We sell toys and beginners' hobby aircraft, and we need a foldable camera quadcopter for people who fly in the garden and the living room.
We mould plastics ourselves and buy in electronics and small metal parts. We plan to build 100,000 a year.

1. Folded, with its battery in, it must fit a case of 240 × 140 × 65 mm inside.
2. In flight it may be at most 420 mm wide across the turning rotors, to pass through doorways.
3. Take-off mass must stay under 250 g.
4. It must hover for 0.23 h (about 14 minutes) on one charge, on 3.7 V and at no more than 25 W. Full thrust must be at least 1.5 times its weight.
5. The user swaps the battery without tools. It charges outside the aircraft within 5 hours, from the 5 V micro-USB lead in the box.
6. It opens and folds by hand, without tools or loose parts, and must not fold in flight.
7. The forward camera can be set by hand anywhere from straight down to straight up. A 10 N push at the lens beyond either end must break nothing. The live picture goes to a phone over 5 GHz Wi-Fi.
8. It obeys our present 2.4 GHz handset, and holds its place indoors without satellite reception.
9. Standing, its belly is at least 15 mm above the ground. It must survive a hard landing that puts 10 N on any one foot for an instant.
10. A rotor that hits something must give way. The user must be able to change a blade with a small cross-head screwdriver.
11. It is flown in dry weather from 0 to 40 °C, and must show lights to someone below it at dusk.
12. No mould may have more than two side slides. Assembly is by hand, and the final line does not solder.

**Design reasoning**

**1. What sets the size**

I design for a take-off mass of 175 g, a weight of 1.72 N. Each rotor gives 0.75 N at full throttle, 3.0 N in all. The other load cases are 10 N on one foot and 10 N at the camera's lens. The case and the hover time pull against each other: long flight wants large rotors, and the case wants small ones.

**2. Large, slow rotors, driven through gears**

- Ideal hover power is T^1.5/√(2ρA). Four 142 mm discs need 5.7 W, so a 25 W supply allows an overall efficiency of 23%.
- Small rotors straight on the motor shafts would save the gears. At half the diameter the ideal power doubles to 11.4 W, and the hover time is lost.
- Front and rear rotor axes are 160 mm apart, which leaves 18 mm between discs. The width is 2 × 111 + 142 = 364 mm.
- An 8.5 × 16 mm coreless motor gives 1.2 mN m continuously and 2.0 mN m at peak. A 9-tooth pinion and 56-tooth gear, at 90% efficiency, make that 6.7 and 11.2 mN m at the rotor.
- At half the ideal efficiency, 0.75 N takes 6.6 W. At 39,000/6.22 = 6,270 rpm that is 10 mN m.
- The centre of mass lies an estimated 9 mm behind the rotors' middle, so each rear rotor carries 0.48 N in hover and needs about 6.4 mN m. That is close to the rating.
- The gear is 17.2 mm across and clears the ribs inside the pod by only about 0.3 mm, so a larger ratio would need a larger pod.

**3. Two layers of folding arms**

- Fixed arms measure about 257 mm across the rear pods, too much for the case. Arms that fold downward would hang more than 100 mm below their hinges, and the case is 65 mm high.
- So all four arms swing back on upright hinges. Front and rear hinges are only 10.2 mm apart and their barrels are 14.6 mm across, so the pairs must lie at different heights: the front arms' undersides at 22.5 mm, the rear ones' at 37.5 mm.
- The rear legs are therefore 15 mm longer.
- The folded front hub overlaps the rear arm in plan. At the rear hub's height it would run into that arm, so it stands 4 mm higher on its pod.
- With its legs down the aircraft is 69 mm high, so the legs fold too.
- The rear arms fold first, then the front ones outside them.

**4. Hinges that hold themselves open**

- A joint clamped by its screw would slacken as the plastic creeps. Instead, a toothed acetal ring in each barrel is pressed into a notched track by a spring of 11 to 13 N.
- Each notch lies 6° past the arm's stop, so the teeth keep pushing the arm against it.
- The rotors' reaction, 11 mN m at most, pushes the front arms closed. Climbing the 35° flank at 3.8 mm radius, with friction of 0.2, takes 11.2 × 3.8 × tan 46° ≈ 44 mN m.

**5. The body as a box between the hinges**

- The worst landing is on a rear foot: 10 N × 140 mm = 1.4 N m at the hinge. Its two bearings are about 7 mm apart, so each sees some 200 N.
- The deck carries the rear hinge's lower bearing and the upper shell its upper one. Screws ahead of and behind the hinge tie them together, and a 1.3 mm strut crosses the roof from hinge to hinge.
- Shells have 1.0 mm walls in ABS, to save mass.

**6. Blades that swing away**

Each polypropylene blade turns freely on a 3 mm pin and can swing 105° either way. Spin holds it out. One screw releases the cap and both blades. Firmware limits each motor to 3.3 A and stops all four if one stays at that limit for 0.3 s.

**7. Camera tilt**

A tilt motor would add mass for a setting made before take-off. The pod turns on two trunnions, and an O-ring of 1.5 mm cord squeezed to 1.2 mm holds it. A lug on the right journal meets the deck at both ends of 180°. With 10 N at 15 mm the torque is 0.15 N m.

**8. Power, boards and leads**

- The cell holds 1.6 Ah × 3.7 V = 5.9 Wh. Its pack slides out of the tail when a thumb latch is pressed, and has its own 0.5 A charger.
- Peak current is 4 × 3.3 + 0.5 = 13.7 A, through a 15 A battery plug.
- A downward camera and a barometer hold position. The flight board has a 2.4 GHz receiver, and a bought module sends the 5 GHz video.
- Each arm's motor and lamp leads run in its open channel and round the outside of the barrel, so they are laid in with their plug on. The video plug is of another series and cannot enter an arm's socket.

**9. Making**

- Shells, deck, arms, arm covers, legs, hubs, power button, camera pod and battery case: moulded ABS. The lens ring is ABS too, and is then chrome plated.
- Motor carrier: moulded PA6-GF30. It holds motor and both bushes, so one piece sets the 9.75 mm gear centres. Two slides form its air windows.
- Lamp cover: clear polycarbonate; two slides form the leg's pin hole.
- Gears and detent rings: acetal. Pinions: PA6, so unlike plastics run together. Blades: polypropylene.
- Rotor shafts: headed and ground stainless wire. Springs: coiled stainless wire. Foam pads: die-cut.
- Flight and charge boards: FR4, with all parts on top.
- Bought: motors, bronze bushes, cell, cameras, video module, aerials, connectors, power switch, lamps, O-ring, pins, leg pads, shims and 53 screws.

**10. Assembly and service**

1. Press bushes and motor into the carrier, glue the lamp in and press the pinion onto the motor; then pass the shaft up and press the gear on.
2. Fit the carrier into the arm, lay in the leads, and screw on the arm cover and the lamp cover with its leg.
3. Build the camera pod, the rear cover with its button, and the welded battery pack.
4. Put the downward camera into the lower shell. Place rings, springs, front arms and shims from above, then screw the deck on.
5. Place the rear arms the same way. Fit the battery plug, boards and camera, and plug in all leads while the boards lie open.
6. Close the upper shell, then the rear cover. Fit the rotors and slide the battery in.

For service, with the battery out, four screws reached through the belly free the rear cover, and the flight board's arm plugs lie under it.

**11. Check against the brief**

The model that follows does not yet have the stronger rear hinge, the lighter pieces or the lower camera stops called for below; it is not released for mould-making until it has all three.

- Case: met; about 216 × 124 × 55 mm folded, for 240 × 140 × 65 mm.
- Flight width: met; 364 mm of 420 mm.
- Mass: met. The pieces add up to about 200 g, which is under 250 g but above the 175 g I design for.
- Hover time: missed at 200 g. 5.9 Wh/25 W = 0.237 h leaves almost nothing spare, and at 200 g the ideal power is 22% higher than at 175 g. So the pieces must be lightened to 175 g in all, stronger hinge included; where the 25 g or more can come off has to be worked out. Even at 175 g the hover time is then to be tested. Hover power: not shown to stay within 25 W. The 7 A reckoned for hover makes 25.9 W at 3.7 V, so the current has to be worked out afresh and brought to 6.7 A or less.
- Thrust: to be tested; 1.75 times the weight, or 1.5 at 200 g. In level flight the rear rotors reach 0.75 N first, at 2.7 N in all: 1.57 times, but 1.37 at 200 g, a miss unless the mass comes down.
- Battery swap: met; only the thumb latch holds the pack. Charging: to be tested; 1.6 Ah/0.5 A = 3.2 h, plus the slow end of the charge.
- Folding by hand, no loose parts: met; 44 mN m is some 0.4 N at the pod, and nothing comes off. Staying open in flight: to be tested; about 44 against 11 mN m.
- Camera range: not surely met; the stops allow exactly 180°, with nothing for moulding tolerance, so those on the deck must be made slightly lower. The 10 N push and the picture link: to be tested.
- Handset link and position hold: to be tested.
- Belly height: met; 17 mm, at least 15 mm needed.
- Hard landing: missed on a rear foot. The front feet, and the rear ones once their hinge is stronger, are to be tested before all else. I estimate 21 MPa in deck and upper shell at only 2.5 N; four times that is far above ABS's yield of about 44 MPa. This is the weakest point, and comes of keeping the hinges inside slim shoulders. The rear hinge's bearings must stand further apart, with deck and upper shell thickened round them, the deck only on top because the front arm folds close beneath it, until the stress worked out for 10 N lies safely below yield; that costs higher shoulders and some mass.
- Blade change: met; one screw. Blade strike: to be tested.
- Lights and 0 to 40 °C: to be tested; motor heat matters most, as the rear motors hover near their rating, and above it at 200 g, which the lighter pieces must put right.
- Side slides: met; two at most. No soldering on the final line: met; boards, motors, lamps and packs reach it with their leads on.
- 100,000 a year: to be tested in a pilot run; there are eight blades to each aircraft.

design.py (build123d, millimetres) builds the pieces and their assembly, and ends with product, the parts list, where each made piece names the folder of its shop programs. Its other words: bodies: what moves as one, the first standing still; joins: how the copies of a body hold; joints: a tree, each at 0 in the pose drawn; after: joints that move first; holds_by: the pair that keeps a setting, or hand, or load; stops: copies that meet at the end of a range; couples: gears, screws, belts and cables; followers: pushed along until they touch; springs: their two ends; cables: drawn only; order: each copy with the way it comes from, and how far; show: about six seconds of the product at work; comes_out: pulls right out; bends: pressed aside as the other moves; limbs: a latch, tab or flap that bends as part of its piece; yearly: how many are made in a year; spec: the ratings, loads, sizes and flows of such a product; drives: what moves each axis; balances: it walks, flies, swims or balances. Part 1 of 3:

FILE: design.py
"""Folding camera quadcopter. The nose points to -y, the aircraft's left side is +x, the feet stand on z = 0."""

import functools
import math
from typing import NamedTuple

from build123d import *


# ---------------------------------------------------------------- mouldings and screws
WALL = 1.0
THIN = 1.0  # wall of small mouldings and ribs
DRAFT = 1.0
FINE_DRAFT = 0.6  # ribs, bosses and bores
SHUT_OFF = 3  # edges of windows, where one half of the mould shuts on the other
CORNER_R, ROOT_R = 0.5, 0.3  # inside corners between walls, and at the roots of ribs and bosses
GATE_SINK = 0.6  # room for the stub of a gate
PLAY = 0.15  # between mouldings that only locate each other


class Screw(NamedTuple):
    d: float
    head: float
    head_h: float
    pilot: float
    clear: float
    recess: float
    boss: float


SMALL = Screw(1.4, 2.7, 1.16, 1.1, 1.6, 3.1, 3.2)
BODY = Screw(1.7, 3.2, 1.41, 1.3, 1.9, 3.6, 3.6)
HINGE = Screw(2.2, 4.2, 1.83, 1.7, 2.4, 4.7, 4.6)

# ---------------------------------------------------------------- body
BELLY_Z, SEAM_Z = 17, 37
DECK_T, LIP_H = 1.1, 2.6
DECK_TOP = SEAM_Z + DECK_T
FLOOR_Z = BELLY_Z + WALL
# y, height of the crown, half width of the top, half width and height of the crease
ROOF = [(-56, 58.0, 14.3, 23.0, 48.5), (-25, 59.7, 13.9, 23.4, 50.6), (7, 60.6, 13.3, 23.6, 52.0),
        (40, 60.2, 12.7, 23.3, 52.3), (73, 58.4, 11.8, 22.3, 51.7), (106, 55.0, 10.8, 20.6, 49.8)]
CROWN = 0.9
FLANK = [(23.3, -60), (23.9, 15), (21.3, 96)]  # three points of the side's arc, on the seam
TAIL_Y, TAIL_BULGE = FLANK[2][1], 5.5
# y, height of the shoulder at its inner and at its outer edge
SHOULDER_ROOF = [(-88, 44.8, 43.6), (-51, 49.1, 46.8), (-18, 51.3, 49.4), (8, 52.7, 50.4)]
SHOULDER_IN, SHOULDER_OUT, PRONG_Y = 23.5, 39.3, -81.5
SHOULDER_PLAN = [(SHOULDER_OUT, PRONG_Y), (SHOULDER_OUT, -15), (37, -6.3), (20, -1)]
PRONG_IN = 24.5
NOSE_RECESS = [(34.2, -86), (PRONG_IN, -73.5), (PRONG_IN, -54), (22, -50.7), (14, -49.3), (5, -48.7)]
COVER_SEAM = [(30, 2), (13.2, 2.6), (10.2, 16.7), (4, 17.3)]
SEAM_GAP = 0.2
SEAM_LEDGE = (6, 14.5, 19.5, 58.2, 59.25)  # half width, from, to, underside, top
SEAM_LAND = (22.9, 2.3, 3)  # facet inside each flank, at the seam: x, y, run for each mm that it stands out
ARM_GATE = [(24.7, -2.2), (24.7, -10), (34, -16.7), (45, -16.7), (45, -2.2)]  # opening that the rear arm swings in, at its top
GATE_TOP = 47.9
HINGE_DISH_D, HINGE_DISH_Z = 8.2, 49
PRONG_SCREWS = [(32, -76.3), (32, -62.7)]  # either side of the camera's bearing
PRONG_SEAT, PRONG_SEAT_R, PRONG_RIB_END = DECK_TOP + 1, 2, 36.6  # in the right prong: top and reach of the screws' seats, end of the ribs that stand on them
COVER_SCREWS, TOWER_TOP = [(19.1, 38), (16.6, 84)], 47  # in hollow towers of the deck, reached through holes in the belly
SHOULDER_SCREW, FLANK_SCREW = (32, -39.5), (19.1, -1)  # ahead of and behind the rear hinge: they make one box of shell and deck
FLAT_SCREWS, TOWER_SCREWS = [*PRONG_SCREWS, SHOULDER_SCREW], [FLANK_SCREW, *COVER_SCREWS]
STRUT_T, STRUT_Z = 1.3, 48.2  # rib across the roof, from hinge to hinge
BELLY_SCREWS = [(18.7, 5.5), (18.7, 62)]
BELLY_STEP, BELLY_DRAFT, BELLY_CHAMFER = 0.2, 1.5, 2.2
NOSE_Y, CHIN_Y, CHIN_TOP = -46, -31, 28
TUB, TUB_SLOPE = (17.5, 37.2, -37, -12), 45  # shelf under each front hinge: x from, to, y from, to; slope of its inner face
BELLY_VENTS = (6, 26, 5, 1.6, 13)  # count, first y, pitch, width, length
THUMB_NOTCH = (7.3, 80)  # in the belly, open to the tail: half width, from
RAIL_X, RAIL_W, DOOR_LEAD = 11.5, 1.3, 0.8
SIDE_GUIDE = (15.5, 18.5, 25, 26)  # centres the pack before its contacts meet: from, straight to, flared to, top
LEAD_WINDOWS = [(-11.5, 11.5, -14, 3.5), (-6, 6, 0, 10)]  # in the deck: they pass the plugs
AIR_WINDOWS = [(-14, 14, -44, -33), (-9, 9, 14, 26), (-15, 15, 29, 39.5), (-15, 15, 45.5, 60), (-15, 15, 69, 79), (-9, 9, 83, 92)]  # in the deck
DECK_END = TAIL_Y + TAIL_BULGE - WALL - PLAY - GATE_SINK  # a flat for the deck's gate, clear of the rear cover
GUIDES, GUIDE_X = [(8, 24), (83, TAIL_Y - 1)], 10  # over the battery

BUTTON_Y, BUTTON_D, BUTTON_GAP, BUTTON_DIMPLE = 42.5, 11.5, 0.25, (7, 0.25)
BUTTON_ROOT_Y, BUTTON_FOOT, FLEXURE_W, FLEXURE_T = 25, 54.3, 3.4, 1.1
BUTTON_STROKE = 0.7  # until its legs stand on the board

# ---------------------------------------------------------------- arms
BEAM_W, BEAM_H, BEAM_R = 11, 14, 3
VENT_COUNT, VENT_FIRST, VENT_PITCH, VENT_W, VENT_L = 4, 13, 4, 1.5, 7.4


class Arm(NamedTuple):
    """A left arm. Its own x runs from the hinge along the beam, its z from the beam's underside."""
    pivot: tuple
    base: float  # height of its underside
    heading: float
    offset: float  # of the beam, sideways from the hinge
    rotor: tuple
    lobe: float  # heading of the motor lobe
    fold: float
    barrel: tuple  # lower and upper end of the hinge barrel
    hood: tuple  # own headings at which the wires meet the barrel and leave it
    hub: float  # height of the hub plate above the underside

    @property
    def pod(self):
        """The pod's place on the arm."""
        shaft = (Vector(self.rotor) - Vector(self.pivot)).rotate(Axis.Z, -self.heading)
        return Location(shaft, self.lobe - self.heading)

    @property
    def ceiling(self):
        return self.barrel[1] - BARREL_LID

    @property
    def track(self):
        """Top of the fixed track that the detent's teeth run on."""
        return self.barrel[1] - TRACK_DOWN

    @property
    def ring(self):
        """Underside of the detent ring."""
        return self.track + RING_LIFT


FRONT = Arm(pivot=(29, -22), base=22.5, heading=-34, offset=0, rotor=(110, -80), lobe=-66, fold=116.8, barrel=(0, BEAM_H), hood=(65, 115), hub=29)
REAR = Arm(pivot=(31, -12), base=37.5, heading=52, offset=-4, rotor=(111, 80), lobe=49, fold=42.3, barrel=(0.9, 9.9), hood=(45, 62), hub=25)

# hinge: the closed barrel turns on a spigot below and a boss above
BARREL_D, BARREL_BORE, BARREL_LID, PIVOT_D, PIVOT_PLAY = 14.6, 11.6, 1.7, 5.2, 0.15
SPIGOT_BORE, SPIGOT_DOWN, TRACK_DOWN = 9.3, 6.7, 8.4  # depths under the barrel's top
ROOT_CLEAR_R, ROOT_STEP = 9.3, 5.5
STOP_REACH, STOP_PAD = 13.6, 2.6  # the front arm opens against the lower shell, this far from its hinge
TAIL_L, TAIL_ROOT, TAIL_TIP, TAIL_SKEW, TAIL_STOP = 17, 4.6, 2.8, 5, (14, 3, 4.8)  # the rear arm opens until its tail meets a rib: length, width, height
TAIL_UNDER = 2.7  # the tail passes over the head of the front hinge's screw
SHIM, SHIM_RIM = (5.5, 10, 0.5), 0.3
# The detent ring turns with the arm. Its keys lie further out than its teeth, so it slides without binding.
DETENT_BORE, DETENT_D, DETENT_T, SKIRT_D, SKIRT_Z = 4.9, 9, 1.2, 11.4, (1.9, 5.4)
SKIRT_FLATS = SKIRT_D - 2 * GATE_SINK  # the gate lies on one of them, clear of the barrel
BARREL_KEY, KEY_PLAY, KEY_LEAD = (1.6, 4.75, 4.6), 0.2, 0.9  # width, inner radius, length
TOOTH_H, TOOTH_FLANK, TOOTH_TIP, TOOTH_R = 0.9, 35, 0.4, (3.2, 4.4)
# Each notch lies past its stop, so the teeth stay on its flank, take up the ring's play, and press the arm against the stop.
NOTCH_PAST = 6
RING_LIFT = round(math.radians(NOTCH_PAST) * TOOTH_R[1] * math.tan(math.radians(TOOTH_FLANK)), 2)
SPRING_D, SPRING_WIRE, SPRING_COILS, SPRING_FREE = 7, 0.7, 2.5, 8.5
SPRING_FITTED = round(REAR.ceiling - REAR.ring - DETENT_T, 2)
ARM_COVER_FROM, ARM_COVER_SHORT, ARM_SCREW_IN, ARM_CUP_H = 14, 12, 15, 6.5
WIRE_PORT_W, WIRE_PORT_H = 6.5, 10  # for the wires and the motor's cooling air
BULKHEAD, WIRE_SIDE, WIRE_GAP, WIRE_WAY_H = (12.4, 13.8), 3.6, 1.5, 4.4
WEB_T, WEB_END = 1.3, 26

# motor pod: origin on the rotor shaft, x toward the lobe
POD_D, POD_SIDE_H, POD_RIM_D, POD_H, POD_DISH = 21.4, 17.3, 18.2, 20.5, 1.3
LOBE = [(5, -8.1), (20.8, -4.9), (20.8, 4.9), (5, 8.1)]
LOBE_H, LOBE_CHAMFER, LOBE_EDGE = 16.3, 3, 0.7
POD_MOUTH, POD_WALL, POD_LID = 0.95, 1.25, 1.05
EAR, EAR_FOOT_D, EAR_FOOT_H, EAR_H = (1.5, 12.1), 4.8, 2.5, 8.2
LAMP_COVER_H, LAMP_COVER_DRAFT, LAMP_EAR_D, LAMP_EAR_H, LAMP_EAR_SEAT = 6.1, 2, 5.4, 6.7, 1.5
FORK_X, FORK_EAR = 14.2, (15.3, 4.4, 7.6)  # ear: inner end, outer face, depth
LEG_PIVOT, LEG_PIN, LEG_FOLD = (17.8, -5.4), (1.5, 8), 90
LEG_X, LEG_T, FOOT_X, FOOT_R, LEG_EDGE = (16.2, 20.7), 4.1, 19.6, 1.4, 0.5
LEG_CAM, LEG_CAM_R, LEG_PAD, LEG_PAD_X = 1.8, 0.9, (4, 3.4, 3), 17.5  # two flats of the head press a rubber pad
LEG_POCKETS, LEG_POCKET_W, LEG_ROOF = 3, 2, 1.1
TAB = (14.5, 4.5)  # cradle for the folded leg on the lamp cover's inner end: reach, depth at its tip

# rotor drive
MODULE, PINION_TEETH, GEAR_TEETH, PRESSURE_ANGLE, SHIFT, BACKLASH = 0.3, 9, 56, 20, 0.4, (0.03, 0.07)
CENTRES = MODULE * (PINION_TEETH + GEAR_TEETH) / 2
RATIO = GEAR_TEETH / PINION_TEETH
MOTOR_D, MOTOR_L, MOTOR_TOP, MOTOR_SHAFT = 8.5, 16, 12.4, 1.0  # 8516 coreless motor
PINION_Z, PINION_W, GEAR_Z, GEAR_W = 12.6, 2.3, 12.8, 1.8
BUSH = (2, 4, 3, 5, 0.5)  # bore, outside, length, flange, flange thickness
TUBE_D, TUBE_TOP = 6.2, 12.2
SHAFT_D, SHAFT_HEAD, SHAFT_TOP, END_FLOAT = 1.96, (3.4, 0.9), 18.2, 0.1
SHAFT_TIP_D, SHAFT_STEP, KNURL_L = 1.7, 0.36, 4.4  # over its knurl the tip is 1.78, and passes the bushes freely
PRESS, KNURL_PRESS, KNURL_H, CRUSH = 0.04, 0.01, 0.04, 0.05
SLEEVE_D, SLEEVE_WINDOW, AIR_HOLE = MOTOR_D + 2.1, (6, 2.2, 9.6), (4.6, 5.5, 3)  # window: width, from, to; hole: x, y, diameter
LAMP_AT, LAMP_SEAT = (-0.5, 6.2), 2.2
WIRE_NOTCH = (-5, 5.5)  # in the carrier: inner edge, half width

# rotor
NECK_D, NECK_PILOT, KEY_D, KEY_FLATS, KEY_H = 5, 5.6, 4.2, 3.4, 2.6
HUB_W, HUB_R, BLADE_PIVOT, HUB_T, HUB_GAP, CAP_T, HUB_WEB = 9.4, 3.6, 8.3, 1.4, 3, 2.2, 1.2
HUB_POST_D, HUB_SOCKET_D, PIN_D, PIN_IN, CAP_SEAT = 5.6, 6.4, 3, 1, 0.9
EYE_D, EYE_T = 8.4, 2.8
ROTOR_D = 142
# distance from the pivot, leading edge (y, z), trailing edge (y, z), thickness
BLADE_ROOT = [(2, 3, 0.1, -3, -0.2, 2.2), (5, 5, 0.4, -4.6, -0.7, 1.9), (8.3, 7.7, 1.25, -7.3, -2.6, 1.65), (11.5, 9.4, 1.95, -9.2, -4.2, 1.5)]
BLADE_SPAN = [BLADE_ROOT[-1], (36, 8.2, 1.6, -6.3, -2.4, 1.15), (ROTOR_D / 2 - BLADE_PIVOT, 6.3, 1, -3.2, -0.8, 0.9)]
# the aerofoil: place along the chord, and share of the thickness there
AEROFOIL = [(0.015, 0.35), (0.06, 0.65), (0.15, 0.9), (0.3, 1), (0.6, 0.88)]
CAMBER = 0.06  # of the chord
TRAILING_EDGE = [(1.2, 0.75), (0, 0.3)]  # distance from the edge, and thickness: full enough for the melt until just before it
BLADE_SWING, PARK_SKEW = (-105, 105), 7

# ---------------------------------------------------------------- camera: x along the trunnions, z along the lens
TILT_AT, TILT_POSE, TILT_RANGE = (0, -69.5, 41), 5, 180
CAMERA_W, CAMERA_H, CAMERA_R, CAMERA_EDGE, CAMERA_FRONT, CAMERA_BACK = 27.4, 23, 6.5, 4.5, 10.5, 17
CAMERA_WALL = 1.1
COLLAR_D, COLLAR_END, TRUNNION_D, JOURNAL_D, JOURNAL_END = 11, 18.5, 8, 5, 30
O_RING, O_RING_GAP = (5, 1.5), 1.2
TILT_LUG, TILT_STOP_W = (26.4, 4, 2.4), 2  # inner end, reach, thickness; width of its stops
JOURNAL_ROOT, JOURNAL_PLAY = 22, 0.05  # the right journal begins inside its trunnion
COLLAR_CONE = 3.5  # ends the hollow of the right collar
RING_D, RING_BORE, RING_Z, RING_T, RING_SPIGOT = 17.5, 12.4, 13.5, 1.5, 14.8
LENS_D, LENS_TOP, GLASS_D, LENS_BLEND = 12.2, 14.4, 10.8, (20.6, 8.8, 12.4)  # blend: diameter, from, to
SENSOR_BOARD = (10.4, 15.4, 1, 2)  # width, height, thickness, place along the lens axis
CAMERA_SCREWS, CAMERA_SCREW_SEAT = [(8, 5), (-8, -5)], 2.5  # in hollow towers of the back half

# ---------------------------------------------------------------- electrics and battery
BOARD = (16, -6, 68)  # half width, from, to
BOARD_Z, BOARD_T, BOARD_R = 42, 0.8, 2
BOARD_SCREWS = [(s * x, y) for x, y in ((13.4, -2.6), (13, 65)) for s in (1, -1)]
SWITCH_W, SWITCH_H, SWITCH_TRAVEL, PLUNGER_D, PLUNGER_Z = 6, 5, 0.25, 3.5, 2


class Connector(NamedTuple):
    """A socket of four ways, whose mouth faces its own -y, and its keyed plug."""
    size: tuple
    pitch: float
    out: float  # how far the plug stands out
    side: float  # thickness of the socket's side and back
    back: float
    key: float  # width


ARM_LEAD = Connector((12, 7.6, 2), 2, 1.4, 1, 2, 4)  # Molex Pico-Lock 2.0
VIDEO_LEAD = Connector((6, 4.25, 2.9), 1, 2, 0.5, 1.25, 2)  # JST SH: neither kind of plug goes into the other's socket
SOCKETS = {"front left": (11.6, 12.5, 90), "front right": (-11.6, 12.5, -90), "rear left": (11.6, 27.5, 90), "rear right": (-11.6, 27.5, -90), "video": (0, -3.2, 0)}
SUPPLY_PADS = [(2.4, 5.5), (-2.4, 5.5)]
AERIAL_PAD, AERIAL = (0, 66.4), (0.8, 5, 29)  # diameter, height, length
VIDEO, VIDEO_Y, VIDEO_SCREW_X = (28, 28, BOARD_T), -29, 11.5
WIFI_AERIAL, WIFI_AERIAL_AT = (6, 18, 0.4), (-31, -51)
FLOW, FLOW_Y, FLOW_Z, FLOW_SCREW_X, FLOW_LENS_D = (20, 12, 1), -22, 23, 7.5, 7
PACK_W, PACK_Y, PACK_Z, PACK_TOP, PACK_WALL, PACK_LEAD = 32.8, (3, 104), 20.3, 32.6, 1.1, 0.7
PACK_GRIPS = [(97.4, 0.8), (99.6, 1.4), (101.8, 2)]  # ribs on each side: place, height
PACK_KEY = (13.2, 5, 15, 1.6)  # off-centre rib that passes the door only right way up: x, from, to, height
CELL, CELL_Y = (30, 62, 8.8), 14
PAD, PAD_R, END_PAD, END_PAD_R, END_PAD_X, PAD_SQUEEZE = (24, 40, 2), 3, (9, 7, 2), 1.5, 9.2, 0.5
CHARGER, CHARGER_R, CHARGER_Z, CHARGE_LAMP = (15, 91.6, 102.7), 1.5, 27.6, (7, 100)  # half width, from, to
CHARGE_PADS, USB_NOTCH = [(2.4 + 3.6 * k, 93.4) for k in range(3)], 8.8
PACK_SOCKET, POWER_Z, POWER_PITCH = (12, 6, 7), 25, 5
POWER_PLUG, POWER_BLADE, POWER_EAR, POWER_SCREW = (11, 5.8, 7), (0.8, 6, 3), (20, 4, 1.2), (8, 0.6)
LATCH_W, LATCH_T, LATCH_Y, LATCH_BARB, LATCH_RAMP, LATCH_LIFT, LATCH_PLAY = 19, 1.15, (77.8, 93.4), 0.9, 3, 4.1, 0.4
THUMB_PAD = (6.4, 84, 17.7, 0.6)  # half width, from, height of its face, of its ridge


# ================================================================ drafted features
ON_BASE = (Align.CENTER, Align.CENTER, Align.MIN)


def lean(height, draft):
    return abs(height) * math.tan(math.radians(draft))


def polar(r, angle):
    return r * math.cos(math.radians(angle)), r * math.sin(math.radians(angle))


def rect(x0, x1, y0, y1):
    return [(x0, y0), (x1, y0), (x1, y1), (x0, y1)]


def flipped(points):
    return [(-x, y) for x, y in reversed(points)]


def whole(half):
    """A symmetric outline from its left half."""
    return half + flipped(half)


def pair(at):
    return [at, (-at[0], at[1])]


def sides(*solids):
    """Features of the left side, with their mirror images."""
    return [*solids, *(s.mirror(Plane.YZ) for s in solids)]


def outline(points, z, inset=0.0):
    """A closed polygon at height z, with every side moved inward by inset."""
    corners = [Vector(x, y, z) for x, y in points]
    turn = math.copysign(1, sum(a.cross(b).Z for a, b in zip(corners, corners[1:] + corners[:1])))
    normals = [Vector(0, 0, turn).cross(b - a).normalized() for a, b in zip(corners, corners[1:] + corners[:1])]
    return Wire.make_polygon([p + (m + n) * (inset / (1 + m.dot(n))) for p, m, n in zip(corners, normals[-1:] + normals, normals)])


def block(points, root, tip, draft=FINE_DRAFT, inset=0.0):
    """A prism that has its size at height root, and narrows toward height tip."""
    return Solid.make_loft([outline(points, root, inset), outline(points, tip, inset + lean(tip - root, draft))], ruled=True)


def turned(profile, at=(0, 0)):
    """A solid of revolution about the upright through at, from (radius, height) points."""
    return Solid.revolve(Face(Wire.make_polygon([(r, 0, z) for r, z in profile])), 360, Axis.Z).translate((*at, 0))


def peg(at, d, root, tip, draft=FINE_DRAFT):
    """A round boss or core pin that has its size at height root, and narrows toward height tip."""
    return turned([(0, root), (d / 2, root), (d / 2 - lean(tip - root, draft), tip), (0, tip)], at)


def bore(at, d, mouth, floor, lead=0.25):
    """A straight hole with a lead-in at its mouth."""
    way = math.copysign(1, floor - mouth)
    return turned([(0, mouth), (d / 2 + lead, mouth), (d / 2, mouth + way * lead), (d / 2, floor), (0, floor)], at)


def pilot(at, screw, mouth, depth, lead=0.25):
    """The cored hole of a thread-forming screw, which has its size half way down. A negative depth goes downward."""
    r, taper, way = screw.pilot / 2, lean(depth / 2, FINE_DRAFT), math.copysign(1, depth)
    return turned([(0, mouth), (r + taper + lead, mouth), (r + taper, mouth + way * lead), (r - taper, mouth + depth), (0, mouth + depth)], at)


def flatted(at, d, flats, root, tip, draft=FINE_DRAFT):
    """A peg with two flats, which face +y and -y."""
    return (peg((0, 0), d, root, tip, draft) & block(rect(-d, d, -flats / 2, flats / 2), root, tip, draft)).translate((*at, 0))


def across(points, x0, x1):
    """A (y, z) profile drawn out along x."""
    return Solid.extrude(Face(Wire.make_polygon([(x0, y, z) for y, z in points])), (x1 - x0, 0, 0))


def along(points, y0, y1):
    """An (x, z) profile drawn out along y."""
    return Solid.extrude(Face(Wire.make_polygon([(x, y0, z) for x, z in points])), (0, y1 - y0, 0))


def inside_corners(part, where=lambda middle: True):
    """The edges along which two faces meet in a notch, chosen by their middles."""
    met, corners = {}, ShapeList()
    for face in part.faces():
        for edge in face.edges():
            if edge in met and where(edge @ 0.5):
                one, other = face.normal_at(edge @ 0.5), met[edge].normal_at(edge @ 0.5)
                if one.get_angle(other) > 40 and one.cross(other).dot(edge % 0.5) < 0:
                    corners.append(edge)
            met[edge] = face
    return corners


def around(point, places, reach):
    """Whether the point or its mirror image lies, in plan, within reach of one of the places."""
    return any(math.dist((abs(point.X), point.Y), at) < reach for at in places)


def knurl(d, ridges, z):
    """The section of a straight knurl's ridges, at height z on a shaft of diameter d."""
    with BuildSketch(Plane.XY.offset(z)) as section:
        with PolarLocations(d / 2, ridges):
            RegularPolygon(KNURL_H, 4)
    return section.sketch


def sector(radii, start, end, root, tip, at=(0, 0)):
    """Part of a ring between two headings, narrowing from root to tip."""
    def rim(z, less):
        inner, outer, turn = radii[0] + less, radii[1] - less, math.degrees(less / radii[0])
        arcs = [[(*polar(r, a), z) for a in (start + turn, (start + end) / 2, end - turn)] for r in (inner, outer)]
        return Wire([Edge.make_three_point_arc(*arcs[0]), Edge.make_line(arcs[0][2], arcs[1][2]),
                     Edge.make_three_point_arc(*arcs[1][::-1]), Edge.make_line(arcs[1][0], arcs[0][0])])
    return Solid.make_loft([rim(root, 0), rim(tip, lean(tip - root, FINE_DRAFT))], ruled=True).translate((*at, 0))


# ================================================================ body
def flank_plan(z, inset, bulge):
    """The body's plan: arcs for the sides, and an arc or a straight for the tail."""
    left = [Vector(x - inset, y - inset * (y == TAIL_Y), z) for x, y in FLANK]
    right = [Vector(-p.X, p.Y, z) for p in reversed(left)]
    tail = Edge.make_three_point_arc(left[2], (0, TAIL_Y + bulge - inset, z), right[0]) if bulge else Edge.make_line(left[2], right[0])
    return Wire([Edge.make_three_point_arc(*left), tail, Edge.make_three_point_arc(*right), Edge.make_line(right[2], left[0])])


def flank_walls(inset, low, high):
    return Solid.make_loft([flank_plan(z, inset + math.copysign(lean(z - SEAM_Z, DRAFT), z - SEAM_Z), TAIL_BULGE) for z in (low, high)], ruled=True)


@functools.cache
def roof(inset):
    """The crowned top with its two long facets, which run on past the crease."""
    sections = []
    for y, top, half, crease, crease_z in ROOF:
        corner = Vector(half - 0.4 * inset, y, top - CROWN - inset)
        eave = corner + Vector(crease - half, 0, crease_z - top + CROWN) * 1.3
        left = [corner, eave, Vector(eave.X, y, SEAM_Z - 5)]
        path = left + [Vector(-p.X, y, p.Z) for p in reversed(left)]
        sections.append(Wire([*(Edge.make_line(a, b) for a, b in zip(path, path[1:])), Edge.make_three_point_arc(path[-1], (0, y, top - inset), corner)]))
    return Solid.make_loft(sections)


@functools.cache
def spine(inset):
    return roof(inset) & flank_walls(inset, SEAM_Z - bool(inset), 65)


def shoulder_roof(inset):
    sections = []
    for y, inner, outer in SHOULDER_ROOF:
        slope = (outer - inner) / (SHOULDER_OUT - SHOULDER_IN)
        top = [(x, y, inner + slope * (x - SHOULDER_IN) - inset) for x in (16, 42)]
        sections.append(Wire.make_polygon([*top, (42, y, SEAM_Z - 5), (16, y, SEAM_Z - 5)]))
    return Solid.make_loft(sections)


def nose_recess(inset):
    """The bay between the prongs."""
    return block(whole(NOSE_RECESS), SEAM_Z - 2, 66, -DRAFT, lean(2, DRAFT) - inset)


def shoulder_walls(inset, low, high):
    return block(whole(SHOULDER_PLAN), low, high, DRAFT, inset - lean(SEAM_Z - low, DRAFT))


@functools.cache
def nose(inset):
    """Spine, shoulders and prongs as one body; with an inset, the room inside."""
    shoulder = shoulder_roof(inset) & shoulder_walls(inset, SEAM_Z - bool(inset), 60)
    return spine(inset).fuse(*sides(shoulder)) - nose_recess(inset)


def ahead_of_seam(gap):
    """All that lies ahead of the stepped seam. The seam opens upward, for draft."""
    return block(whole([(45, -95), (45, COVER_SEAM[0][1] - 0.5), *COVER_SEAM[1:]]), SEAM_Z - 1, 66, math.copysign(FINE_DRAFT, gap), gap / 2)


def seam_lands(way):
    """Bounds the room ahead of the seam (way -1) or behind it (1), so that the flank's inner edge leans for the mould and the seam stays upright"""
    x, y, run = SEAM_LAND
    return block(whole([(x - 7, y - 7 * run * way), (x + 1, y + run * way), (45, y + run * way), (45, y + 110 * way)]), SEAM_Z - 1, 66, SHUT_OFF, -lean(1, SHUT_OFF))


def hanging_boss(at, screw, tip):
    """A boss that hangs from the roof. Its pilot hole cores it all the way up."""
    return peg(at, screw.boss, tip, 62, -FINE_DRAFT) - pilot(at, screw, tip, 8)


def tied_boss(at):
    """It hangs from the roof over a tower of the deck, and is ribbed to the flank"""
    x, y = at
    tie = block(rect(x + 1, x + 8, y - THIN / 2, y + THIN / 2), TOWER_TOP + 0.5, 62, -FINE_DRAFT)
    return (hanging_boss(at, BODY, TOWER_TOP) + tie) & spine(WALL / 2)


def ribbed_boss(at):
    """A boss of the right prong. Its rib runs to the inner wall and stands on the deck, so that the camera's stop cannot pry the prong open"""
    x, y = -at[0], at[1]
    rib = block(rect(-PRONG_RIB_END, -PRONG_IN, y - THIN / 2, y + THIN / 2), PRONG_SEAT, 53, -FINE_DRAFT)
    return (rib - pilot((x, y), BODY, PRONG_SEAT, 8) + hanging_boss((x, y), BODY, PRONG_SEAT)) & nose(WALL / 2)


def screw_tower(at, screw, root, seat):
    """A hollow tower that carries a screw up to a short boss. Its bore is a counterbore."""
    return peg(at, screw.recess + 2 * THIN, seat + THIN, root, -FINE_DRAFT)


def arm_gates():
    return sides(block(ARM_GATE, GATE_TOP, SEAM_Z - 1, -SHUT_OFF))


def trunnion_notches():
    y, z, r = TILT_AT[1], TILT_AT[2], JOURNAL_D / 2 + 0.1
    foot = r + lean(z - SEAM_Z + 1, SHUT_OFF)
    with BuildPart() as notch:
        with BuildSketch(Plane.YZ.offset(PRONG_IN - 1)):
            with BuildLine():
                Polyline((y - r, z), (y - foot, SEAM_Z - 1), (y + foot, SEAM_Z - 1), (y + r, z))
                ThreePointArc((y + r, z), (y, z + r), (y - r, z))
            make_face()
        extrude(amount=WALL + 1.5)
    return sides(notch.part.solid())


def hinge_dishes():
    """The round recess on each shoulder, and the seat of the hinge screw in it."""
    return sides(turned([(0, 55), (HINGE_DISH_D / 2 + 0.1, 55), (HINGE_DISH_D / 2, HINGE_DISH_Z), (HINGE.clear / 2, HINGE_DISH_Z),
                         (HINGE.clear / 2, post_top(REAR)), (0, post_top(REAR))], REAR.pivot))


def post_top(arm):
    return arm.base + arm.ceiling + 0.1


def pivot_boss(arm):
    """The upper bearing of a hinge. The hinge screw draws it down on the post"""
    r, end, root = PIVOT_D / 2, post_top(arm), arm.base + arm.barrel[1] + SHIM[2]
    return turned([(0, end), (r - 0.3, end), (r, end + 0.3), (r, root), (0, root)], arm.pivot)


def hinge_seat(arm, root):
    """The lower bearing of a hinge: spigot, notched track for the open and the folded place, and the post for ring and screw"""
    rim, floor, inside = arm.barrel[1] - SPIGOT_DOWN, arm.track - TOOTH_H, SPIGOT_BORE / 2
    r = lambda z: (BARREL_BORE - PIVOT_PLAY) / 2 + lean(arm.ceiling - z, FINE_DRAFT)
    spigot = turned([(0, root - arm.base), (r(root - arm.base), root - arm.base), (r(rim), rim - 0.25), (r(rim) - 0.25, rim), (inside + 0.15, rim), (inside, rim - 0.15), (inside, arm.track), (0, arm.track)])
    notch = tooth(floor) & turned(rect(TOOTH_R[0] - 0.2, inside - 0.05, floor - 1, rim))
    spigot = spigot.cut(*(notch.rotate(Axis.Z, arm.heading + turn) for turn in (-NOTCH_PAST, arm.fold + NOTCH_PAST)))
    tip = post_top(arm) - arm.base
    post = turned([(0, floor - 0.5), (HINGE.boss / 2 + lean(tip - floor, FINE_DRAFT), floor - 0.5), (HINGE.boss / 2, tip - 0.25), (HINGE.boss / 2 - 0.25, tip), (0, tip)])
    return Pos(*arm.pivot, arm.base) * (spigot + post - pilot((0, 0), HINGE, tip, arm.track - tip))


def seam_ledge():
    """The rear cover's front edge lies on it."""
    half, start, end, under, top = SEAM_LEDGE
    riser = block(rect(-half, half, start, end), under, top + 0.7, 0) & ahead_of_seam(SEAM_GAP)
    return block(rect(-half, half, start, end), under, top, 0) + riser


@functools.cache
def make_upper_shell():
    room = nose(WALL) & seam_lands(-1)
    with BuildPart() as shell:
        add(nose(0))
        add(room, mode=Mode.SUBTRACT)
        add(ahead_of_seam(SEAM_GAP), mode=Mode.INTERSECT)
        add(arm_gates() + trunnion_notches(), mode=Mode.SUBTRACT)
        fillet(inside_corners(shell.part, lambda p: room.is_inside(p, 0.01) and p.Y < FLANK_SCREW[1] - 1), CORNER_R)
        pad = peg(REAR.pivot, SHIM[1] + 0.6, GATE_TOP, 53, -FINE_DRAFT)  # the rear hinge's shim bears on it
        x, y = SHOULDER_SCREW
        gusset = block(rect(x - 0.55, x + 0.55, y + 1, y + 9), DECK_TOP + 0.5, 53, -FINE_DRAFT)  # takes the hinge's push along the shoulder
        for feature in pad + pivot_boss(REAR), hanging_boss(SHOULDER_SCREW, BODY, DECK_TOP), gusset:
            add(sides(feature & shoulder_roof(WALL / 2)))
        for at in PRONG_SCREWS:
            add([hanging_boss(at, BODY, DECK_TOP) & shoulder_roof(WALL / 2), ribbed_boss(at)])
        x, y = REAR.pivot
        add([block(rect(-x, x, y - STRUT_T / 2, y + STRUT_T / 2), 60, STRUT_Z) & nose(WALL / 2), *sides(tied_boss(FLANK_SCREW))])
        fillet(inside_corners(shell.part, lambda p: room.is_inside(p, 0.01) and not around(p, [*FLAT_SCREWS, FLANK_SCREW], BODY.pilot) and not around(p, [REAR.pivot], SHIM[1])), ROOT_R)
        add(seam_ledge())
        add(hinge_dishes(), mode=Mode.SUBTRACT)
    return shell.part


def button_hole():
    return peg((0, BUTTON_Y), BUTTON_D + 2 * BUTTON_GAP, 57, 63, 0)


@functools.cache
def make_rear_cover():
    with BuildPart() as cover:
        add(spine(0))
        add(spine(WALL) & seam_lands(1), mode=Mode.SUBTRACT)
        add(ahead_of_seam(-SEAM_GAP), mode=Mode.SUBTRACT)
        fillet(inside_corners(cover.part, lambda p: p.Y > BUTTON_ROOT_Y), CORNER_R)
        add(sides(*(tied_boss(at) for at in COVER_SCREWS)))
        # boss for the button's flexure
        seat = BUTTON_FOOT + FLEXURE_T
        add(peg((0, BUTTON_ROOT_Y), SMALL.boss, seat, 59.8, -FINE_DRAFT))
        fillet(inside_corners(cover.part, lambda p: p.Y > BUTTON_ROOT_Y - SMALL.boss and not around(p, COVER_SCREWS, BODY.pilot)), ROOT_R)
        add(pilot((0, BUTTON_ROOT_Y), SMALL, seat, 3.6), mode=Mode.SUBTRACT)
        add(button_hole(), mode=Mode.SUBTRACT)
    return cover.part


def button_cap(inset):
    return peg((0, BUTTON_Y), BUTTON_D - 2 * inset, BUTTON_FOOT, 63) & roof(inset * (1 + BUTTON_DIMPLE[1]))


def button_dimple():
    wide, deep = BUTTON_DIMPLE
    r, top = (wide ** 2 / 4 + deep ** 2) / (2 * deep), button_cap(0).bounding_box().max.Z
    return Solid.make_sphere(r, Plane((0, BUTTON_Y, top - deep - 0.15 + r), z_dir=(1, 0, 0)))


@functools.cache
def make_power_button():
    with BuildPart() as button:
        add(button_cap(0))
        with BuildSketch(Plane.XY.offset(BUTTON_FOOT)):  # flexure and its eye
            with Locations((0, BUTTON_ROOT_Y)):
                Circle(SMALL.boss / 2 + 0.6)
                Rectangle(FLEXURE_W, BUTTON_Y - BUTTON_ROOT_Y, align=(Align.CENTER, Align.MIN))
                Circle(SMALL.clear / 2, mode=Mode.SUBTRACT)
        extrude(amount=FLEXURE_T)
        add([button_cap(THIN), button_dimple()], mode=Mode.SUBTRACT)
        add(peg((0, BUTTON_Y), 2.2, BOARD_Z + BOARD_T + SWITCH_H, 59.2, -FINE_DRAFT))  # stem on the switch
        legs = (BUTTON_D / 2 - 1.5, BUTTON_D / 2 - 0.1)
        add([sector(legs, a - 12, a + 12, 59.4, BOARD_Z + BOARD_T + BUTTON_STROKE, (0, BUTTON_Y)) for a in (0, 90, 180)])
    return button.part


def belly_hull(inset):
    """The lower shell's body, with a chamfer round the belly and a sloping chin."""
    floor, knee = BELLY_Z + inset, BELLY_Z + BELLY_CHAMFER + 0.4 * inset
    side = lambda z: BELLY_STEP + inset + math.copysign(lean(SEAM_Z - z, BELLY_DRAFT), SEAM_Z - z)
    top = SEAM_Z + bool(inset)
    hull = Solid.make_loft([flank_plan(floor, side(knee) + knee - floor, 0), flank_plan(knee, side(knee), 0), flank_plan(top, side(top), 0)], ruled=True)
    chin = shifted_profile([(NOSE_Y - 0.4, SEAM_Z + 3), (NOSE_Y, CHIN_TOP), (2 * CHIN_Y - NOSE_Y, 2 * BELLY_Z - CHIN_TOP), (120, 0), (120, SEAM_Z + 3)], inset)
    return hull & across(chin, -45, 45)


def shifted_profile(points, inset):
    return [(v.X, v.Y) for v in (e.position_at(0) for e in outline(points, 0, inset).order_edges())]


TUB_TOP = FRONT.base - 0.2
BELLY_SEAT, BELLY_BOSS_TIP = BELLY_Z + 1.6, BELLY_Z + 2.7


@functools.cache
def belly(inset):
    (x0, x1, y0, y1), top, rise = TUB, SEAM_Z + bool(inset), CHIN_TOP - BELLY_Z
    inner = x0 - rise / math.tan(math.radians(TUB_SLOPE))
    plan = [(inner, y0), (x1 - 1.5, y0), (x1, y0 + 1.5), (x1, y1 - 4), (x1 - 4, y1), (inner, y1)]
    slope = along(shifted_profile([(x0 + 2, BELLY_Z - 2), (50, BELLY_Z - 2), (50, 45), (inner, 45), (inner, CHIN_TOP)], inset), y0 - 1, y1 + 1)
    return belly_hull(inset).fuse(*sides(block(plan, top, BELLY_Z + inset, BELLY_DRAFT, inset - lean(top - TUB_TOP, BELLY_DRAFT)) & slope))


def stop_face(behind=0.0):
    """The wall ahead of the front arm, from the body outward. The open arm touches only its outer end."""
    own = [(4, 0.1 - BARREL_D / 2), (STOP_REACH - STOP_PAD, -BEAM_W / 2), (STOP_REACH + 7, -BEAM_W / 2)]
    points = [Vector(FRONT.pivot) + Vector(x, y - behind).rotate(Axis.Z, FRONT.heading) for x, y in own]
    return [(19.5, points[0].Y), *((p.X, p.Y) for p in points)]


def hinge_bays():
    """Open to the top: the room that each front arm swings in, above its shelf. It leans more where it breaks out of the shell."""
    (inner, bend, pad, outer), back, middle = stop_face(), TUB[3] + 0.8, FRONT.pivot[1]
    run = (Vector(pad) - Vector(outer)) * 0.8 + Vector(pad)
    inside = block([inner, bend, pad, (pad[0], middle), (inner[0], middle)], TUB_TOP, SEAM_Z + 2, -FINE_DRAFT)
    return sides(inside + block([(inner[0], run.Y), (run.X, run.Y), outer, (outer[0], back), (inner[0], back)], TUB_TOP, SEAM_Z + 2, -SHUT_OFF))


def battery_door():
    """Open to the top, with a lead-in on its sill"""
    half, sill, edge = PACK_W / 2 + 0.25, PACK_Z - 0.1, TAIL_Y - 0.6 - DOOR_LEAD
    plan, lead = rect(-half, half, TAIL_Y - 3, TAIL_Y + 1), across([(edge, sill), (edge + 3, sill - 3), (edge + 3, sill)], -PACK_W, PACK_W)
    return [block(plan, sill, SEAM_Z + 2, -SHUT_OFF), lead & block(plan, sill, sill - 3, SHUT_OFF)]


def belly_recesses():
    """Open to the underside: the hollow of each hinge tower, screw recesses, holes for the driver, camera window, vents and the notch for the latch."""
    low = BELLY_Z - 1
    hinge = peg(FRONT.pivot, SPIGOT_BORE + 0.4, low, FRONT.base + FRONT.track - TOOTH_H - DECK_T)
    screws = [counterbore(at, BODY, low, BELLY_SEAT, BELLY_BOSS_TIP) for at in BELLY_SCREWS]
    count, first, pitch, width, length = BELLY_VENTS
    vents = [block(rect(-length / 2, length / 2, first + k * pitch, first + k * pitch + width), low, FLOOR_Z) for k in range(count)]
    half, start = THUMB_NOTCH
    access = [peg(at, BODY.recess + 0.2, low, FLOOR_Z + 1, 2) for at in TOWER_SCREWS]
    return [*sides(hinge, *screws, *access), *vents, peg((0, FLOW_Y), FLOW_LENS_D + 0.4, low, FLOOR_Z, 2), block(rect(-half, half, start, TAIL_Y + 2), low, PACK_Z, SHUT_OFF)]


def counterbore(at, screw, mouth, seat, end):
    return turned([(0, mouth), (screw.recess / 2 + lean(seat - mouth, FINE_DRAFT), mouth), (screw.recess / 2, seat), (screw.clear / 2, seat), (screw.clear / 2, end), (0, end)], at)


POWER_PLUG_END = PACK_Y[0] - 0.2
POWER_PLUG_BACK, POWER_FOOT = POWER_PLUG_END - POWER_PLUG[1], POWER_Z - POWER_PLUG[2] / 2


def side_guide():
    """A flared rib beside the pack's nose, tied to the side wall"""
    start, straight, end, top = SIDE_GUIDE
    x = PACK_W / 2 - 0.05
    plan = [(x, start), (x + 8, start), (x + 8, start + 1.2), (x + 1.2, start + 1.2), (x + 1.2, straight), (x + 2.4, end), (x + 1.2, end), (x, straight)]
    return block(plan, BELLY_Z + WALL / 2, top)


@functools.cache
def make_lower_shell():
    root, inside = BELLY_Z + WALL / 2, lambda p: belly(WALL).is_inside(p, 0.01)
    with BuildPart() as shell:
        add(belly(0))
        add(belly(WALL), mode=Mode.SUBTRACT)
        fillet(inside_corners(shell.part, inside), CORNER_R)
        # stop wall of the front arm, solid at its outer end
        face, back = stop_face(-0.3), stop_face(2)
        wall = [(21.6, face[0][1]), *face[1:], (face[-1][0], TUB[2] - 3), (back[2][0], TUB[2] - 3), back[2], back[1], (21.6, back[0][1])]
        add(sides(block(wall, root, SEAM_Z) & belly(WALL / 2)))
        add(hinge_bays(), mode=Mode.SUBTRACT)
        # tower of the front hinge, and the ribs that brace it and that the barrel stands on
        x, y = FRONT.pivot
        add(sides(hinge_seat(FRONT, root), block(rect(x - 0.9, x + 0.2, y - 9, TUB[3] - 0.6), root, TUB_TOP), block(rect(x - 10, TUB[1] - 0.6, y - 0.55, y + 0.55), root, TUB_TOP)))
        bearing = lambda p: abs(p.Z - TUB_TOP) < 0.1 or around(p, [FRONT.pivot], SPIGOT_BORE / 2 + 0.5) or abs(p.X) > TUB[1] - 2 and p.Y < y - 5  # shelf, track and stop
        fillet(inside_corners(shell.part, lambda p: inside(p) and not bearing(p)), ROOT_R)
        # seats of the deck's long bosses, and rails for the battery
        for at in BELLY_SCREWS:
            add(sides(peg(at, BODY.recess + 2 * THIN, root, PACK_Z - 0.1) & belly_hull(WALL / 2)))
        rail = block(rect(RAIL_X - RAIL_W / 2, RAIL_X + RAIL_W / 2, PACK_Y[0] + 2, TAIL_Y), root, PACK_Z - 0.1)
        sill = block(rect(0, RAIL_X, LATCH_Y[1] + LATCH_PLAY, TAIL_Y), root, PACK_Z - 0.1)  # the latch's barbs catch behind it
        add(sides((rail + sill) & belly_hull(WALL / 2), side_guide() & belly_hull(WALL / 2)))
        # seat of the battery plug, which takes the pack's push, and the posts under its ears
        half = POWER_PLUG[0] / 2 + 0.05
        add(block(rect(-half - 1.2, half + 1.2, POWER_PLUG_BACK - 1.3, POWER_PLUG_BACK + 1.4), root, POWER_FOOT + 1.8))
        add(block(rect(-half, half, POWER_PLUG_BACK - 0.05, POWER_PLUG_END), FLOOR_Z, POWER_Z, -FINE_DRAFT), mode=Mode.SUBTRACT)
        add([screw_post(at, SMALL, root, POWER_FOOT, POWER_FOOT - FLOOR_Z) for at in pair(POWER_SCREW)])
        # posts of the downward camera
        for at in pair((FLOW_SCREW_X, FLOW_Y)):
            add(screw_post(at, SMALL, root, FLOW_Z, FLOW_Z - FLOOR_Z))
        seats = lambda p: around(p, [POWER_SCREW, (FLOW_SCREW_X, FLOW_Y)], SMALL.pilot) or around(p, [FRONT.pivot], BARREL_D) or abs(p.X) < half + 1 and p.Z > FLOOR_Z + 0.1
        fillet(inside_corners(shell.part, lambda p: inside(p) and p.Y > CHIN_Y and not seats(p)), ROOT_R)
        add(sides(*(peg(at, BODY.boss + 0.2, PACK_Z, BELLY_BOSS_TIP, 5) for at in BELLY_SCREWS)), mode=Mode.SUBTRACT)
        add(battery_door() + belly_recesses(), mode=Mode.SUBTRACT)
        fillet(inside_corners(shell.part, lambda p: around(p, [FRONT.pivot], SPIGOT_BORE / 2 + 0.3) and p.Z < FRONT.base + FRONT.track - TOOTH_H - THIN), CORNER_R)
    return shell.part


def screw_post(at, screw, root, tip, depth):
    """A boss whose size holds at its tip, with a pilot hole."""
    return peg(at, screw.boss, tip, root, -FINE_DRAFT) - pilot(at, screw, tip, math.copysign(depth, root - tip))


def tail_side(x):
    """Half width of the rear arm's tail, x from the hinge."""
    return TAIL_ROOT + (TAIL_TIP - TAIL_ROOT) * x / TAIL_L


def tail_stop():
    """A rib in line with the push of the open arm's tail."""
    long, wide, high = TAIL_STOP
    near, far = TAIL_L - wide, TAIL_L
    plan = [(-near, tail_side(near)), (-far, tail_side(far)), (-far, tail_side(far) + 1.2), (0.8 - far, tail_side(far) + 2), (0.8 - far, long), (-0.8 - near, long),
            (-0.8 - near, tail_side(near) + 2), (-near, tail_side(near) + 1.2)]
    return Location(REAR.pivot, REAR.heading + TAIL_SKEW) * block(plan, SEAM_Z, SEAM_Z + high, inset=-lean(REAR.base + TAIL_UNDER - SEAM_Z, FINE_DRAFT))


def saddle():
    """Lower half of a camera bearing: it fills the notch in the prong."""
    y, z, r = TILT_AT[1], TILT_AT[2], JOURNAL_D / 2
    seat = Solid.make_cylinder(r + 0.1, 5, Plane((PRONG_IN - 1, y, z), z_dir=(1, 0, 0)))
    return block(rect(PRONG_IN + 0.05, PRONG_IN + WALL + 0.4, y - r, y + r), SEAM_Z, z - 1.6) - seat


def deck_plate():
    inset = WALL + PLAY
    return flank_walls(inset, SEAM_Z, DECK_TOP) + shoulder_walls(inset, SEAM_Z, DECK_TOP) - nose_recess(inset)


def deck_lips():
    """They stiffen the deck's edges: below, where they back the lower shell's rim against the hand's grip, and above, along the prongs."""
    outer = BELLY_STEP + WALL + PLAY
    wall = lambda root, tip: Solid.make_loft([flank_plan(SEAM_Z, root, 0), flank_plan(SEAM_Z - LIP_H, tip, 0)], ruled=True)
    ring = wall(outer, outer + 0.1) - wall(outer + 1.32, outer + 1.3)
    edge, top = SHOULDER_OUT - WALL - PLAY, DECK_TOP + LIP_H
    prong = block(rect(edge - 1.2, edge + 1, PRONG_Y + 2, TUB[2] + 4), SEAM_Z, top, DRAFT) & shoulder_walls(WALL + PLAY, SEAM_Z, top)
    with BuildPart() as lipped:
        add([deck_plate(), *sides(prong, ring & block(rect(0, SHOULDER_OUT, TUB[3] - 1, TAIL_Y - 4), SEAM_Z, SEAM_Z - LIP_H, 0))])
        inboard = flank_walls(outer + 1, SEAM_Z - 1, DECK_TOP).is_inside
        fillet(inside_corners(lipped.part, lambda p: p.Z > DECK_TOP - 0.1 or p.Y > 0 and inboard(p)), CORNER_R)
    return lipped.part


def deck_cores():
    """Open to the top: the hollows of the long bosses, and the holes for the front hinge screws."""
    return sides(*(peg(at, 1.9, DECK_TOP, BELLY_BOSS_TIP + 7) for at in BELLY_SCREWS), peg(FRONT.pivot, HINGE.clear, DECK_TOP, post_top(FRONT), 0))


def tower_bores():
    return sides(*(counterbore(at, BODY, SEAM_Z - CORNER_R, TOWER_TOP - THIN, TOWER_TOP) for at in TOWER_SCREWS))

@functools.cache
def make_deck():
    """The floor of shoulders and prongs, and the roof of the battery bay"""
    board_posts = BOARD_SCREWS + pair((VIDEO_SCREW_X, VIDEO_Y))
    with BuildPart() as deck:
        add([deck_plate(), *sides(tail_stop())])
        # battery bay: guides, and the lintel with its lead-in and the groove for the pack's key
        roof, edge, key = PACK_TOP + 0.2, TAIL_Y - 0.3, PACK_KEY[0]
        ramp = across([(GUIDES[0][1] - 8, PACK_TOP), (GUIDES[0][1], PACK_TOP), (GUIDES[0][1], SEAM_Z - 0.5)], 0, 2 * GUIDE_X)
        add(sides(*(block(rect(GUIDE_X - RAIL_W / 2, GUIDE_X + RAIL_W / 2, *span), SEAM_Z, roof) - ramp for span in GUIDES)))
        add(block(rect(-PACK_W / 2 - 0.2, PACK_W / 2 + 0.2, edge - 1.4, edge), SEAM_Z, roof))
        add([across([(edge - DOOR_LEAD, roof), (edge, roof), (edge, roof + DOOR_LEAD)], -PACK_W, PACK_W),
             block(rect(key - 1.4, key + 1.4, edge - 2, edge + 1), roof, roof + PACK_KEY[3] + 0.3, 8)], mode=Mode.SUBTRACT)
        # long bosses for the belly, and towers for upper shell and rear cover
        add(sides(*(screw_post(at, BODY, SEAM_Z, BELLY_BOSS_TIP, 6) for at in BELLY_SCREWS), *(screw_tower(at, BODY, SEAM_Z, TOWER_TOP - THIN) for at in TOWER_SCREWS)))
        # posts of the two boards, and the rib that takes the finger's push on the switch
        add(block(rect(-BOARD[0], BOARD[0], BUTTON_Y - 0.7, BUTTON_Y + 0.7), SEAM_Z, BOARD_Z))
        add([screw_post(at, SMALL, SEAM_Z, BOARD_Z, 3.9) for at in board_posts])
        fillet(inside_corners(deck.part, lambda p: abs(p.Z - SEAM_Z - DECK_T / 2) > 0.1 and not around(p, board_posts + BELLY_SCREWS, SMALL.pilot)), ROOT_R)
        add(deck_lips())
        # the camera's saddles; the stops of its lug, which run on as ribs to the lip, and the screws' seats beside them
        add(sides(saddle()))
        (inner, _, thick), lip = TILT_LUG, 2 * WALL - SHOULDER_OUT
        for side, (x, y) in zip((-1, 1), PRONG_SCREWS):
            near = TILT_AT[1] + side * (JOURNAL_D / 2 + 0.2)
            for start, top in (inner, TILT_AT[2] - thick / 2), (JOURNAL_END + 0.4, DECK_TOP + LIP_H):
                add(block(rect(lip, -start, near, near + side * TILT_STOP_W), SEAM_Z, top))
            add(block(rect(lip, PRONG_SEAT_R - x, near, y + side * PRONG_SEAT_R), SEAM_Z, PRONG_SEAT) - peg((-x, y), BODY.clear, SEAM_Z, PRONG_SEAT, 0))
        (x, first), (_, second) = PRONG_SCREWS
        add(block(rect(-x - 0.6, -JOURNAL_END - 0.4, first + 2.1, second - 2.1), SEAM_Z, TILT_AT[2]))  # rib from screw to screw
        # the rear hinge's seat above; the front hinge's boss, and the screen beside its barrel, below
        add(sides(hinge_seat(REAR, SEAM_Z), pivot_boss(FRONT)))
        add(sides(block(rect(21.5, 23, -16, TUB[3] + 0.4), SEAM_Z, FRONT.base + WIRE_WAY_H + WALL + 0.5)))
        add(deck_cores() + tower_bores(), mode=Mode.SUBTRACT)
        with BuildSketch(Plane.XY.offset(SEAM_Z)):
            for x0, x1, y0, y1 in LEAD_WINDOWS + AIR_WINDOWS:
                with Locations(((x0 + x1) / 2, (y0 + y1) / 2)):
                    RectangleRounded(x1 - x0, y1 - y0, 1.5)
            with Locations((0, DECK_END)):
                Rectangle(PACK_W, 2 * GATE_SINK, align=(Align.CENTER, Align.MIN))
            with Locations(*(at for left in FLAT_SCREWS for at in pair(left))):
                Circle(BODY.clear / 2)
        extrude(amount=DECK_T, mode=Mode.SUBTRACT)
    return deck.part


# ================================================================ arms
def pod_plan(inset, root, tip, draft):
    """The pod's two-lobed outline as a drafted prism."""
    return peg((0, 0), POD_D - 2 * inset, root, tip, draft) + block(LOBE, root, tip, draft, inset)


@functools.cache
def pod_body(inset):
    """Round gear housing and motor lobe; with an inset, the room inside."""
    lid, r = min(inset, POD_LID), POD_D / 2 - inset
    side, rim, dish = r - lean(POD_SIDE_H, DRAFT), POD_RIM_D / 2, POD_H - POD_DISH
    if inset:
        drum = turned([(0, 0), (r, 0), (side, POD_SIDE_H - lid / 2), (side - 1, dish - lid), (0, dish - lid)])
    else:
        drum = turned([(0, 0), (r, 0), (side, POD_SIDE_H), (rim + 0.1, dish - 0.3), (rim, POD_H), (rim - THIN, POD_H), (rim - THIN - 0.3, dish), (0, dish)])
    with BuildPart() as lobe:
        add(block(LOBE, 0, LOBE_H - lid, DRAFT, inset))
        chamfer(lobe.edges().group_by(Axis.Z)[-1].sort_by(Axis.X)[-1], LOBE_CHAMFER - 0.6 * inset)
        fillet([e for e in lobe.edges() if e.center().Z > 1 and e.center().X > LOBE[0][0] + 1 + inset and abs(e.center().Y) > 1], CORNER_R if inset else LOBE_EDGE)
    return drum + lobe.part


def ears(d, root, tip, draft=DRAFT):
    """The screw ear on each side of the pod, webbed to its wall."""
    x, y = EAR
    ear = peg(EAR, d, root, tip, draft) + block(rect(x - d / 2 + 0.3, x + d / 2 - 0.3, POD_D / 2 - 1.2, y), root, tip, draft)
    return [ear, ear.mirror(Plane.XZ)]


EAR_HOLES = [EAR, (EAR[0], -EAR[1])]


def beam(arm, inset):
    start, end = (ROOT_STEP + inset if arm.offset else 0), arm.pod.position.X - (0 if inset else 3)
    with BuildPart() as bar:
        with BuildSketch(Plane.YZ) as section:
            with Locations((arm.offset, 0)):
                Trapezoid(BEAM_W - 2 * inset, BEAM_H - inset, 90 - DRAFT, align=(Align.CENTER, Align.MIN))
            fillet(section.vertices().group_by(Axis.Y)[-1], BEAM_R - inset)
        extrude(amount=end)
        add(block(rect(start, end + 1, -BEAM_W, BEAM_W), 0, BEAM_H + 1, DRAFT), mode=Mode.INTERSECT)
    return bar.part


def tongue(arm, inset):
    """It joins the beam to its barrel, and runs out along the barrel's side without a kink. The rear one lies under the shoulder's roof."""
    near, far, end = arm.offset - BEAM_W / 2 + 0.1, arm.offset + BEAM_W / 2 - 0.2, BULKHEAD[0]
    side = [(-5.2, -4.9), (-2.6, -7.9), (ROOT_STEP + 0.5, near), (end, near)] if arm.offset else [(0, 0.2 - BARREL_D / 2), (1.2, 0.1 - BARREL_D / 2), (STOP_REACH - STOP_PAD, near)]
    top = arm.barrel[1] - inset * BARREL_LID / WALL if arm.offset else BEAM_H - BEAM_R - inset
    return block([*side, (side[-1][0], far), (0, far)], 0, top, DRAFT, inset)


def barrel_bore(arm, play=0.0, top=None):
    """The inside of the barrel; with play, the spigot that it turns on."""
    return peg((0, 0), BARREL_BORE - play + 2 * lean(arm.ceiling - arm.barrel[0], FINE_DRAFT), arm.barrel[0], top or arm.ceiling)


def barrel_keys(arm):
    """Two pointed ribs that drive the detent ring"""
    wide, inner, long = BARREL_KEY
    half, tip = wide / 2, arm.ceiling - long
    point = across([(-half, arm.ceiling), (-half, tip + KEY_LEAD), (-0.2, tip), (0.2, tip), (half, tip + KEY_LEAD), (half, arm.ceiling)], 0, BARREL_D)
    key = point & block(rect(inner, BARREL_BORE / 2 + 0.5, -half, half), arm.ceiling, tip)
    return [key, key.rotate(Axis.Z, 180)]


def hood(arm, inset):
    """It leads the wires round the outside of the barrel, and is open underneath so that they are laid in with their plug on"""
    (meets, leaves), low, high = arm.hood, arm.barrel[0] * (not inset), WIRE_WAY_H + WALL - inset

    def plan(z):
        less = lean(z, FINE_DRAFT)
        r, end = BARREL_D / 2 + WIRE_GAP + WALL + 0.1 - inset - less, leaves + 10
        arc = [Vector(*polar(r, a), z) for a in (meets, (meets + end) / 2, end)]
        inward = Vector(polar(1, meets - 90))
        foot = arc[0] + inward * (arc[0].Y - arm.offset - WIRE_SIDE + WIRE_GAP / 2) / -inward.Y
        path = [arc[2], Vector(0, 0, z), foot, arc[0]]
        return Wire([Edge.make_three_point_arc(*arc), *(Edge.make_line(a, b) for a, b in zip(path, path[1:]))])

    # its mouth leans for the mould, and the room runs out past it
    mouth = block(rect(-30, 30, -30, 0.1 + 0.3 * (inset == WALL)), -1, BEAM_H, SHUT_OFF + 1)
    return Solid.make_loft([plan(low), plan(high)], ruled=True) & mouth.rotate(Axis.Z, leaves)


def tail(inset):
    """The rear arm's lever inside the shoulder; with an inset, the room inside"""
    start, end, top = (BARREL_D / 2 + 0.1 if inset else BARREL_BORE / 2), TAIL_L + 1, REAR.barrel[1] - 1.3 * inset
    plan = [(-x, side * (tail_side(x) - 1.2 * inset)) for x, side in ((start, 1), (end, 1), (end, -1), (start, -1))]
    with BuildPart() as lever:
        add(block(plan, TAIL_UNDER, top).rotate(Axis.Z, TAIL_SKEW) & block(rect(1.3 * inset - TAIL_L, 1, -9, 9), TAIL_UNDER, top))
        if inset:
            fillet(lever.edges() - lever.edges().group_by(Axis.Z)[0], CORNER_R)
    return lever.part


def root_ribs(arm):
    """Webs that carry a landing from the beam into the barrel, and a bulkhead where the stop bears, with a slot for the wires"""
    (start, end), near, lane = BULKHEAD, arm.offset - BEAM_W / 2, arm.offset + WIRE_SIDE - WIRE_GAP / 2
    bulkhead = block(rect(start, end, near, near + BEAM_W), BEAM_H, 0) - block(rect(start - 1, end + 1, lane - WEB_T / 2, near + BEAM_W - WALL), 0, WIRE_WAY_H)
    within = (start + end) / 2
    side = across([(0, 0), (within, 0), (within, THIN + PLAY), (end + 4, THIN + PLAY), (WEB_END, BEAM_H - 3), (WEB_END, BEAM_H), (0, BEAM_H)], -BEAM_W, BEAM_W).rotate(Axis.Z, -90)
    webs = [rect(0, WEB_END + 1, lane - WEB_T, lane)]
    if arm.offset:
        middle = arm.offset - 0.8
        webs += [[(0, middle - WEB_T + 0.2), (within, middle - WEB_T / 2), (WEB_END + 1, middle - WEB_T / 2), (WEB_END + 1, middle + WEB_T / 2), (within, middle + WEB_T / 2), (0, middle + WEB_T)],
                 [(-6, near), (end, near), (end, near + WALL), (0, near + 3.4), (-6, near + 3.4)]]
    return [bulkhead, *(block(plan, BEAM_H, 0) & side for plan in webs)]


def carrier_seats():
    """Ribs in the pod that take thrust and landing loads from the carrier"""
    drum = block(rect(POD_D / 2 - POD_WALL - 0.45, POD_D / 2, -0.55, 0.55), THIN, POD_H, -FINE_DRAFT)
    lobe = [block(rect(LEG_X[0] - 0.8, LEG_X[0] + 0.3, s * 2, s * 8), THIN, POD_H, -FINE_DRAFT) for s in (1, -1)]
    return [rib & pod_body(POD_WALL / 2) for rib in (*lobe, drum.rotate(Axis.Z, 125), drum.rotate(Axis.Z, -125))]
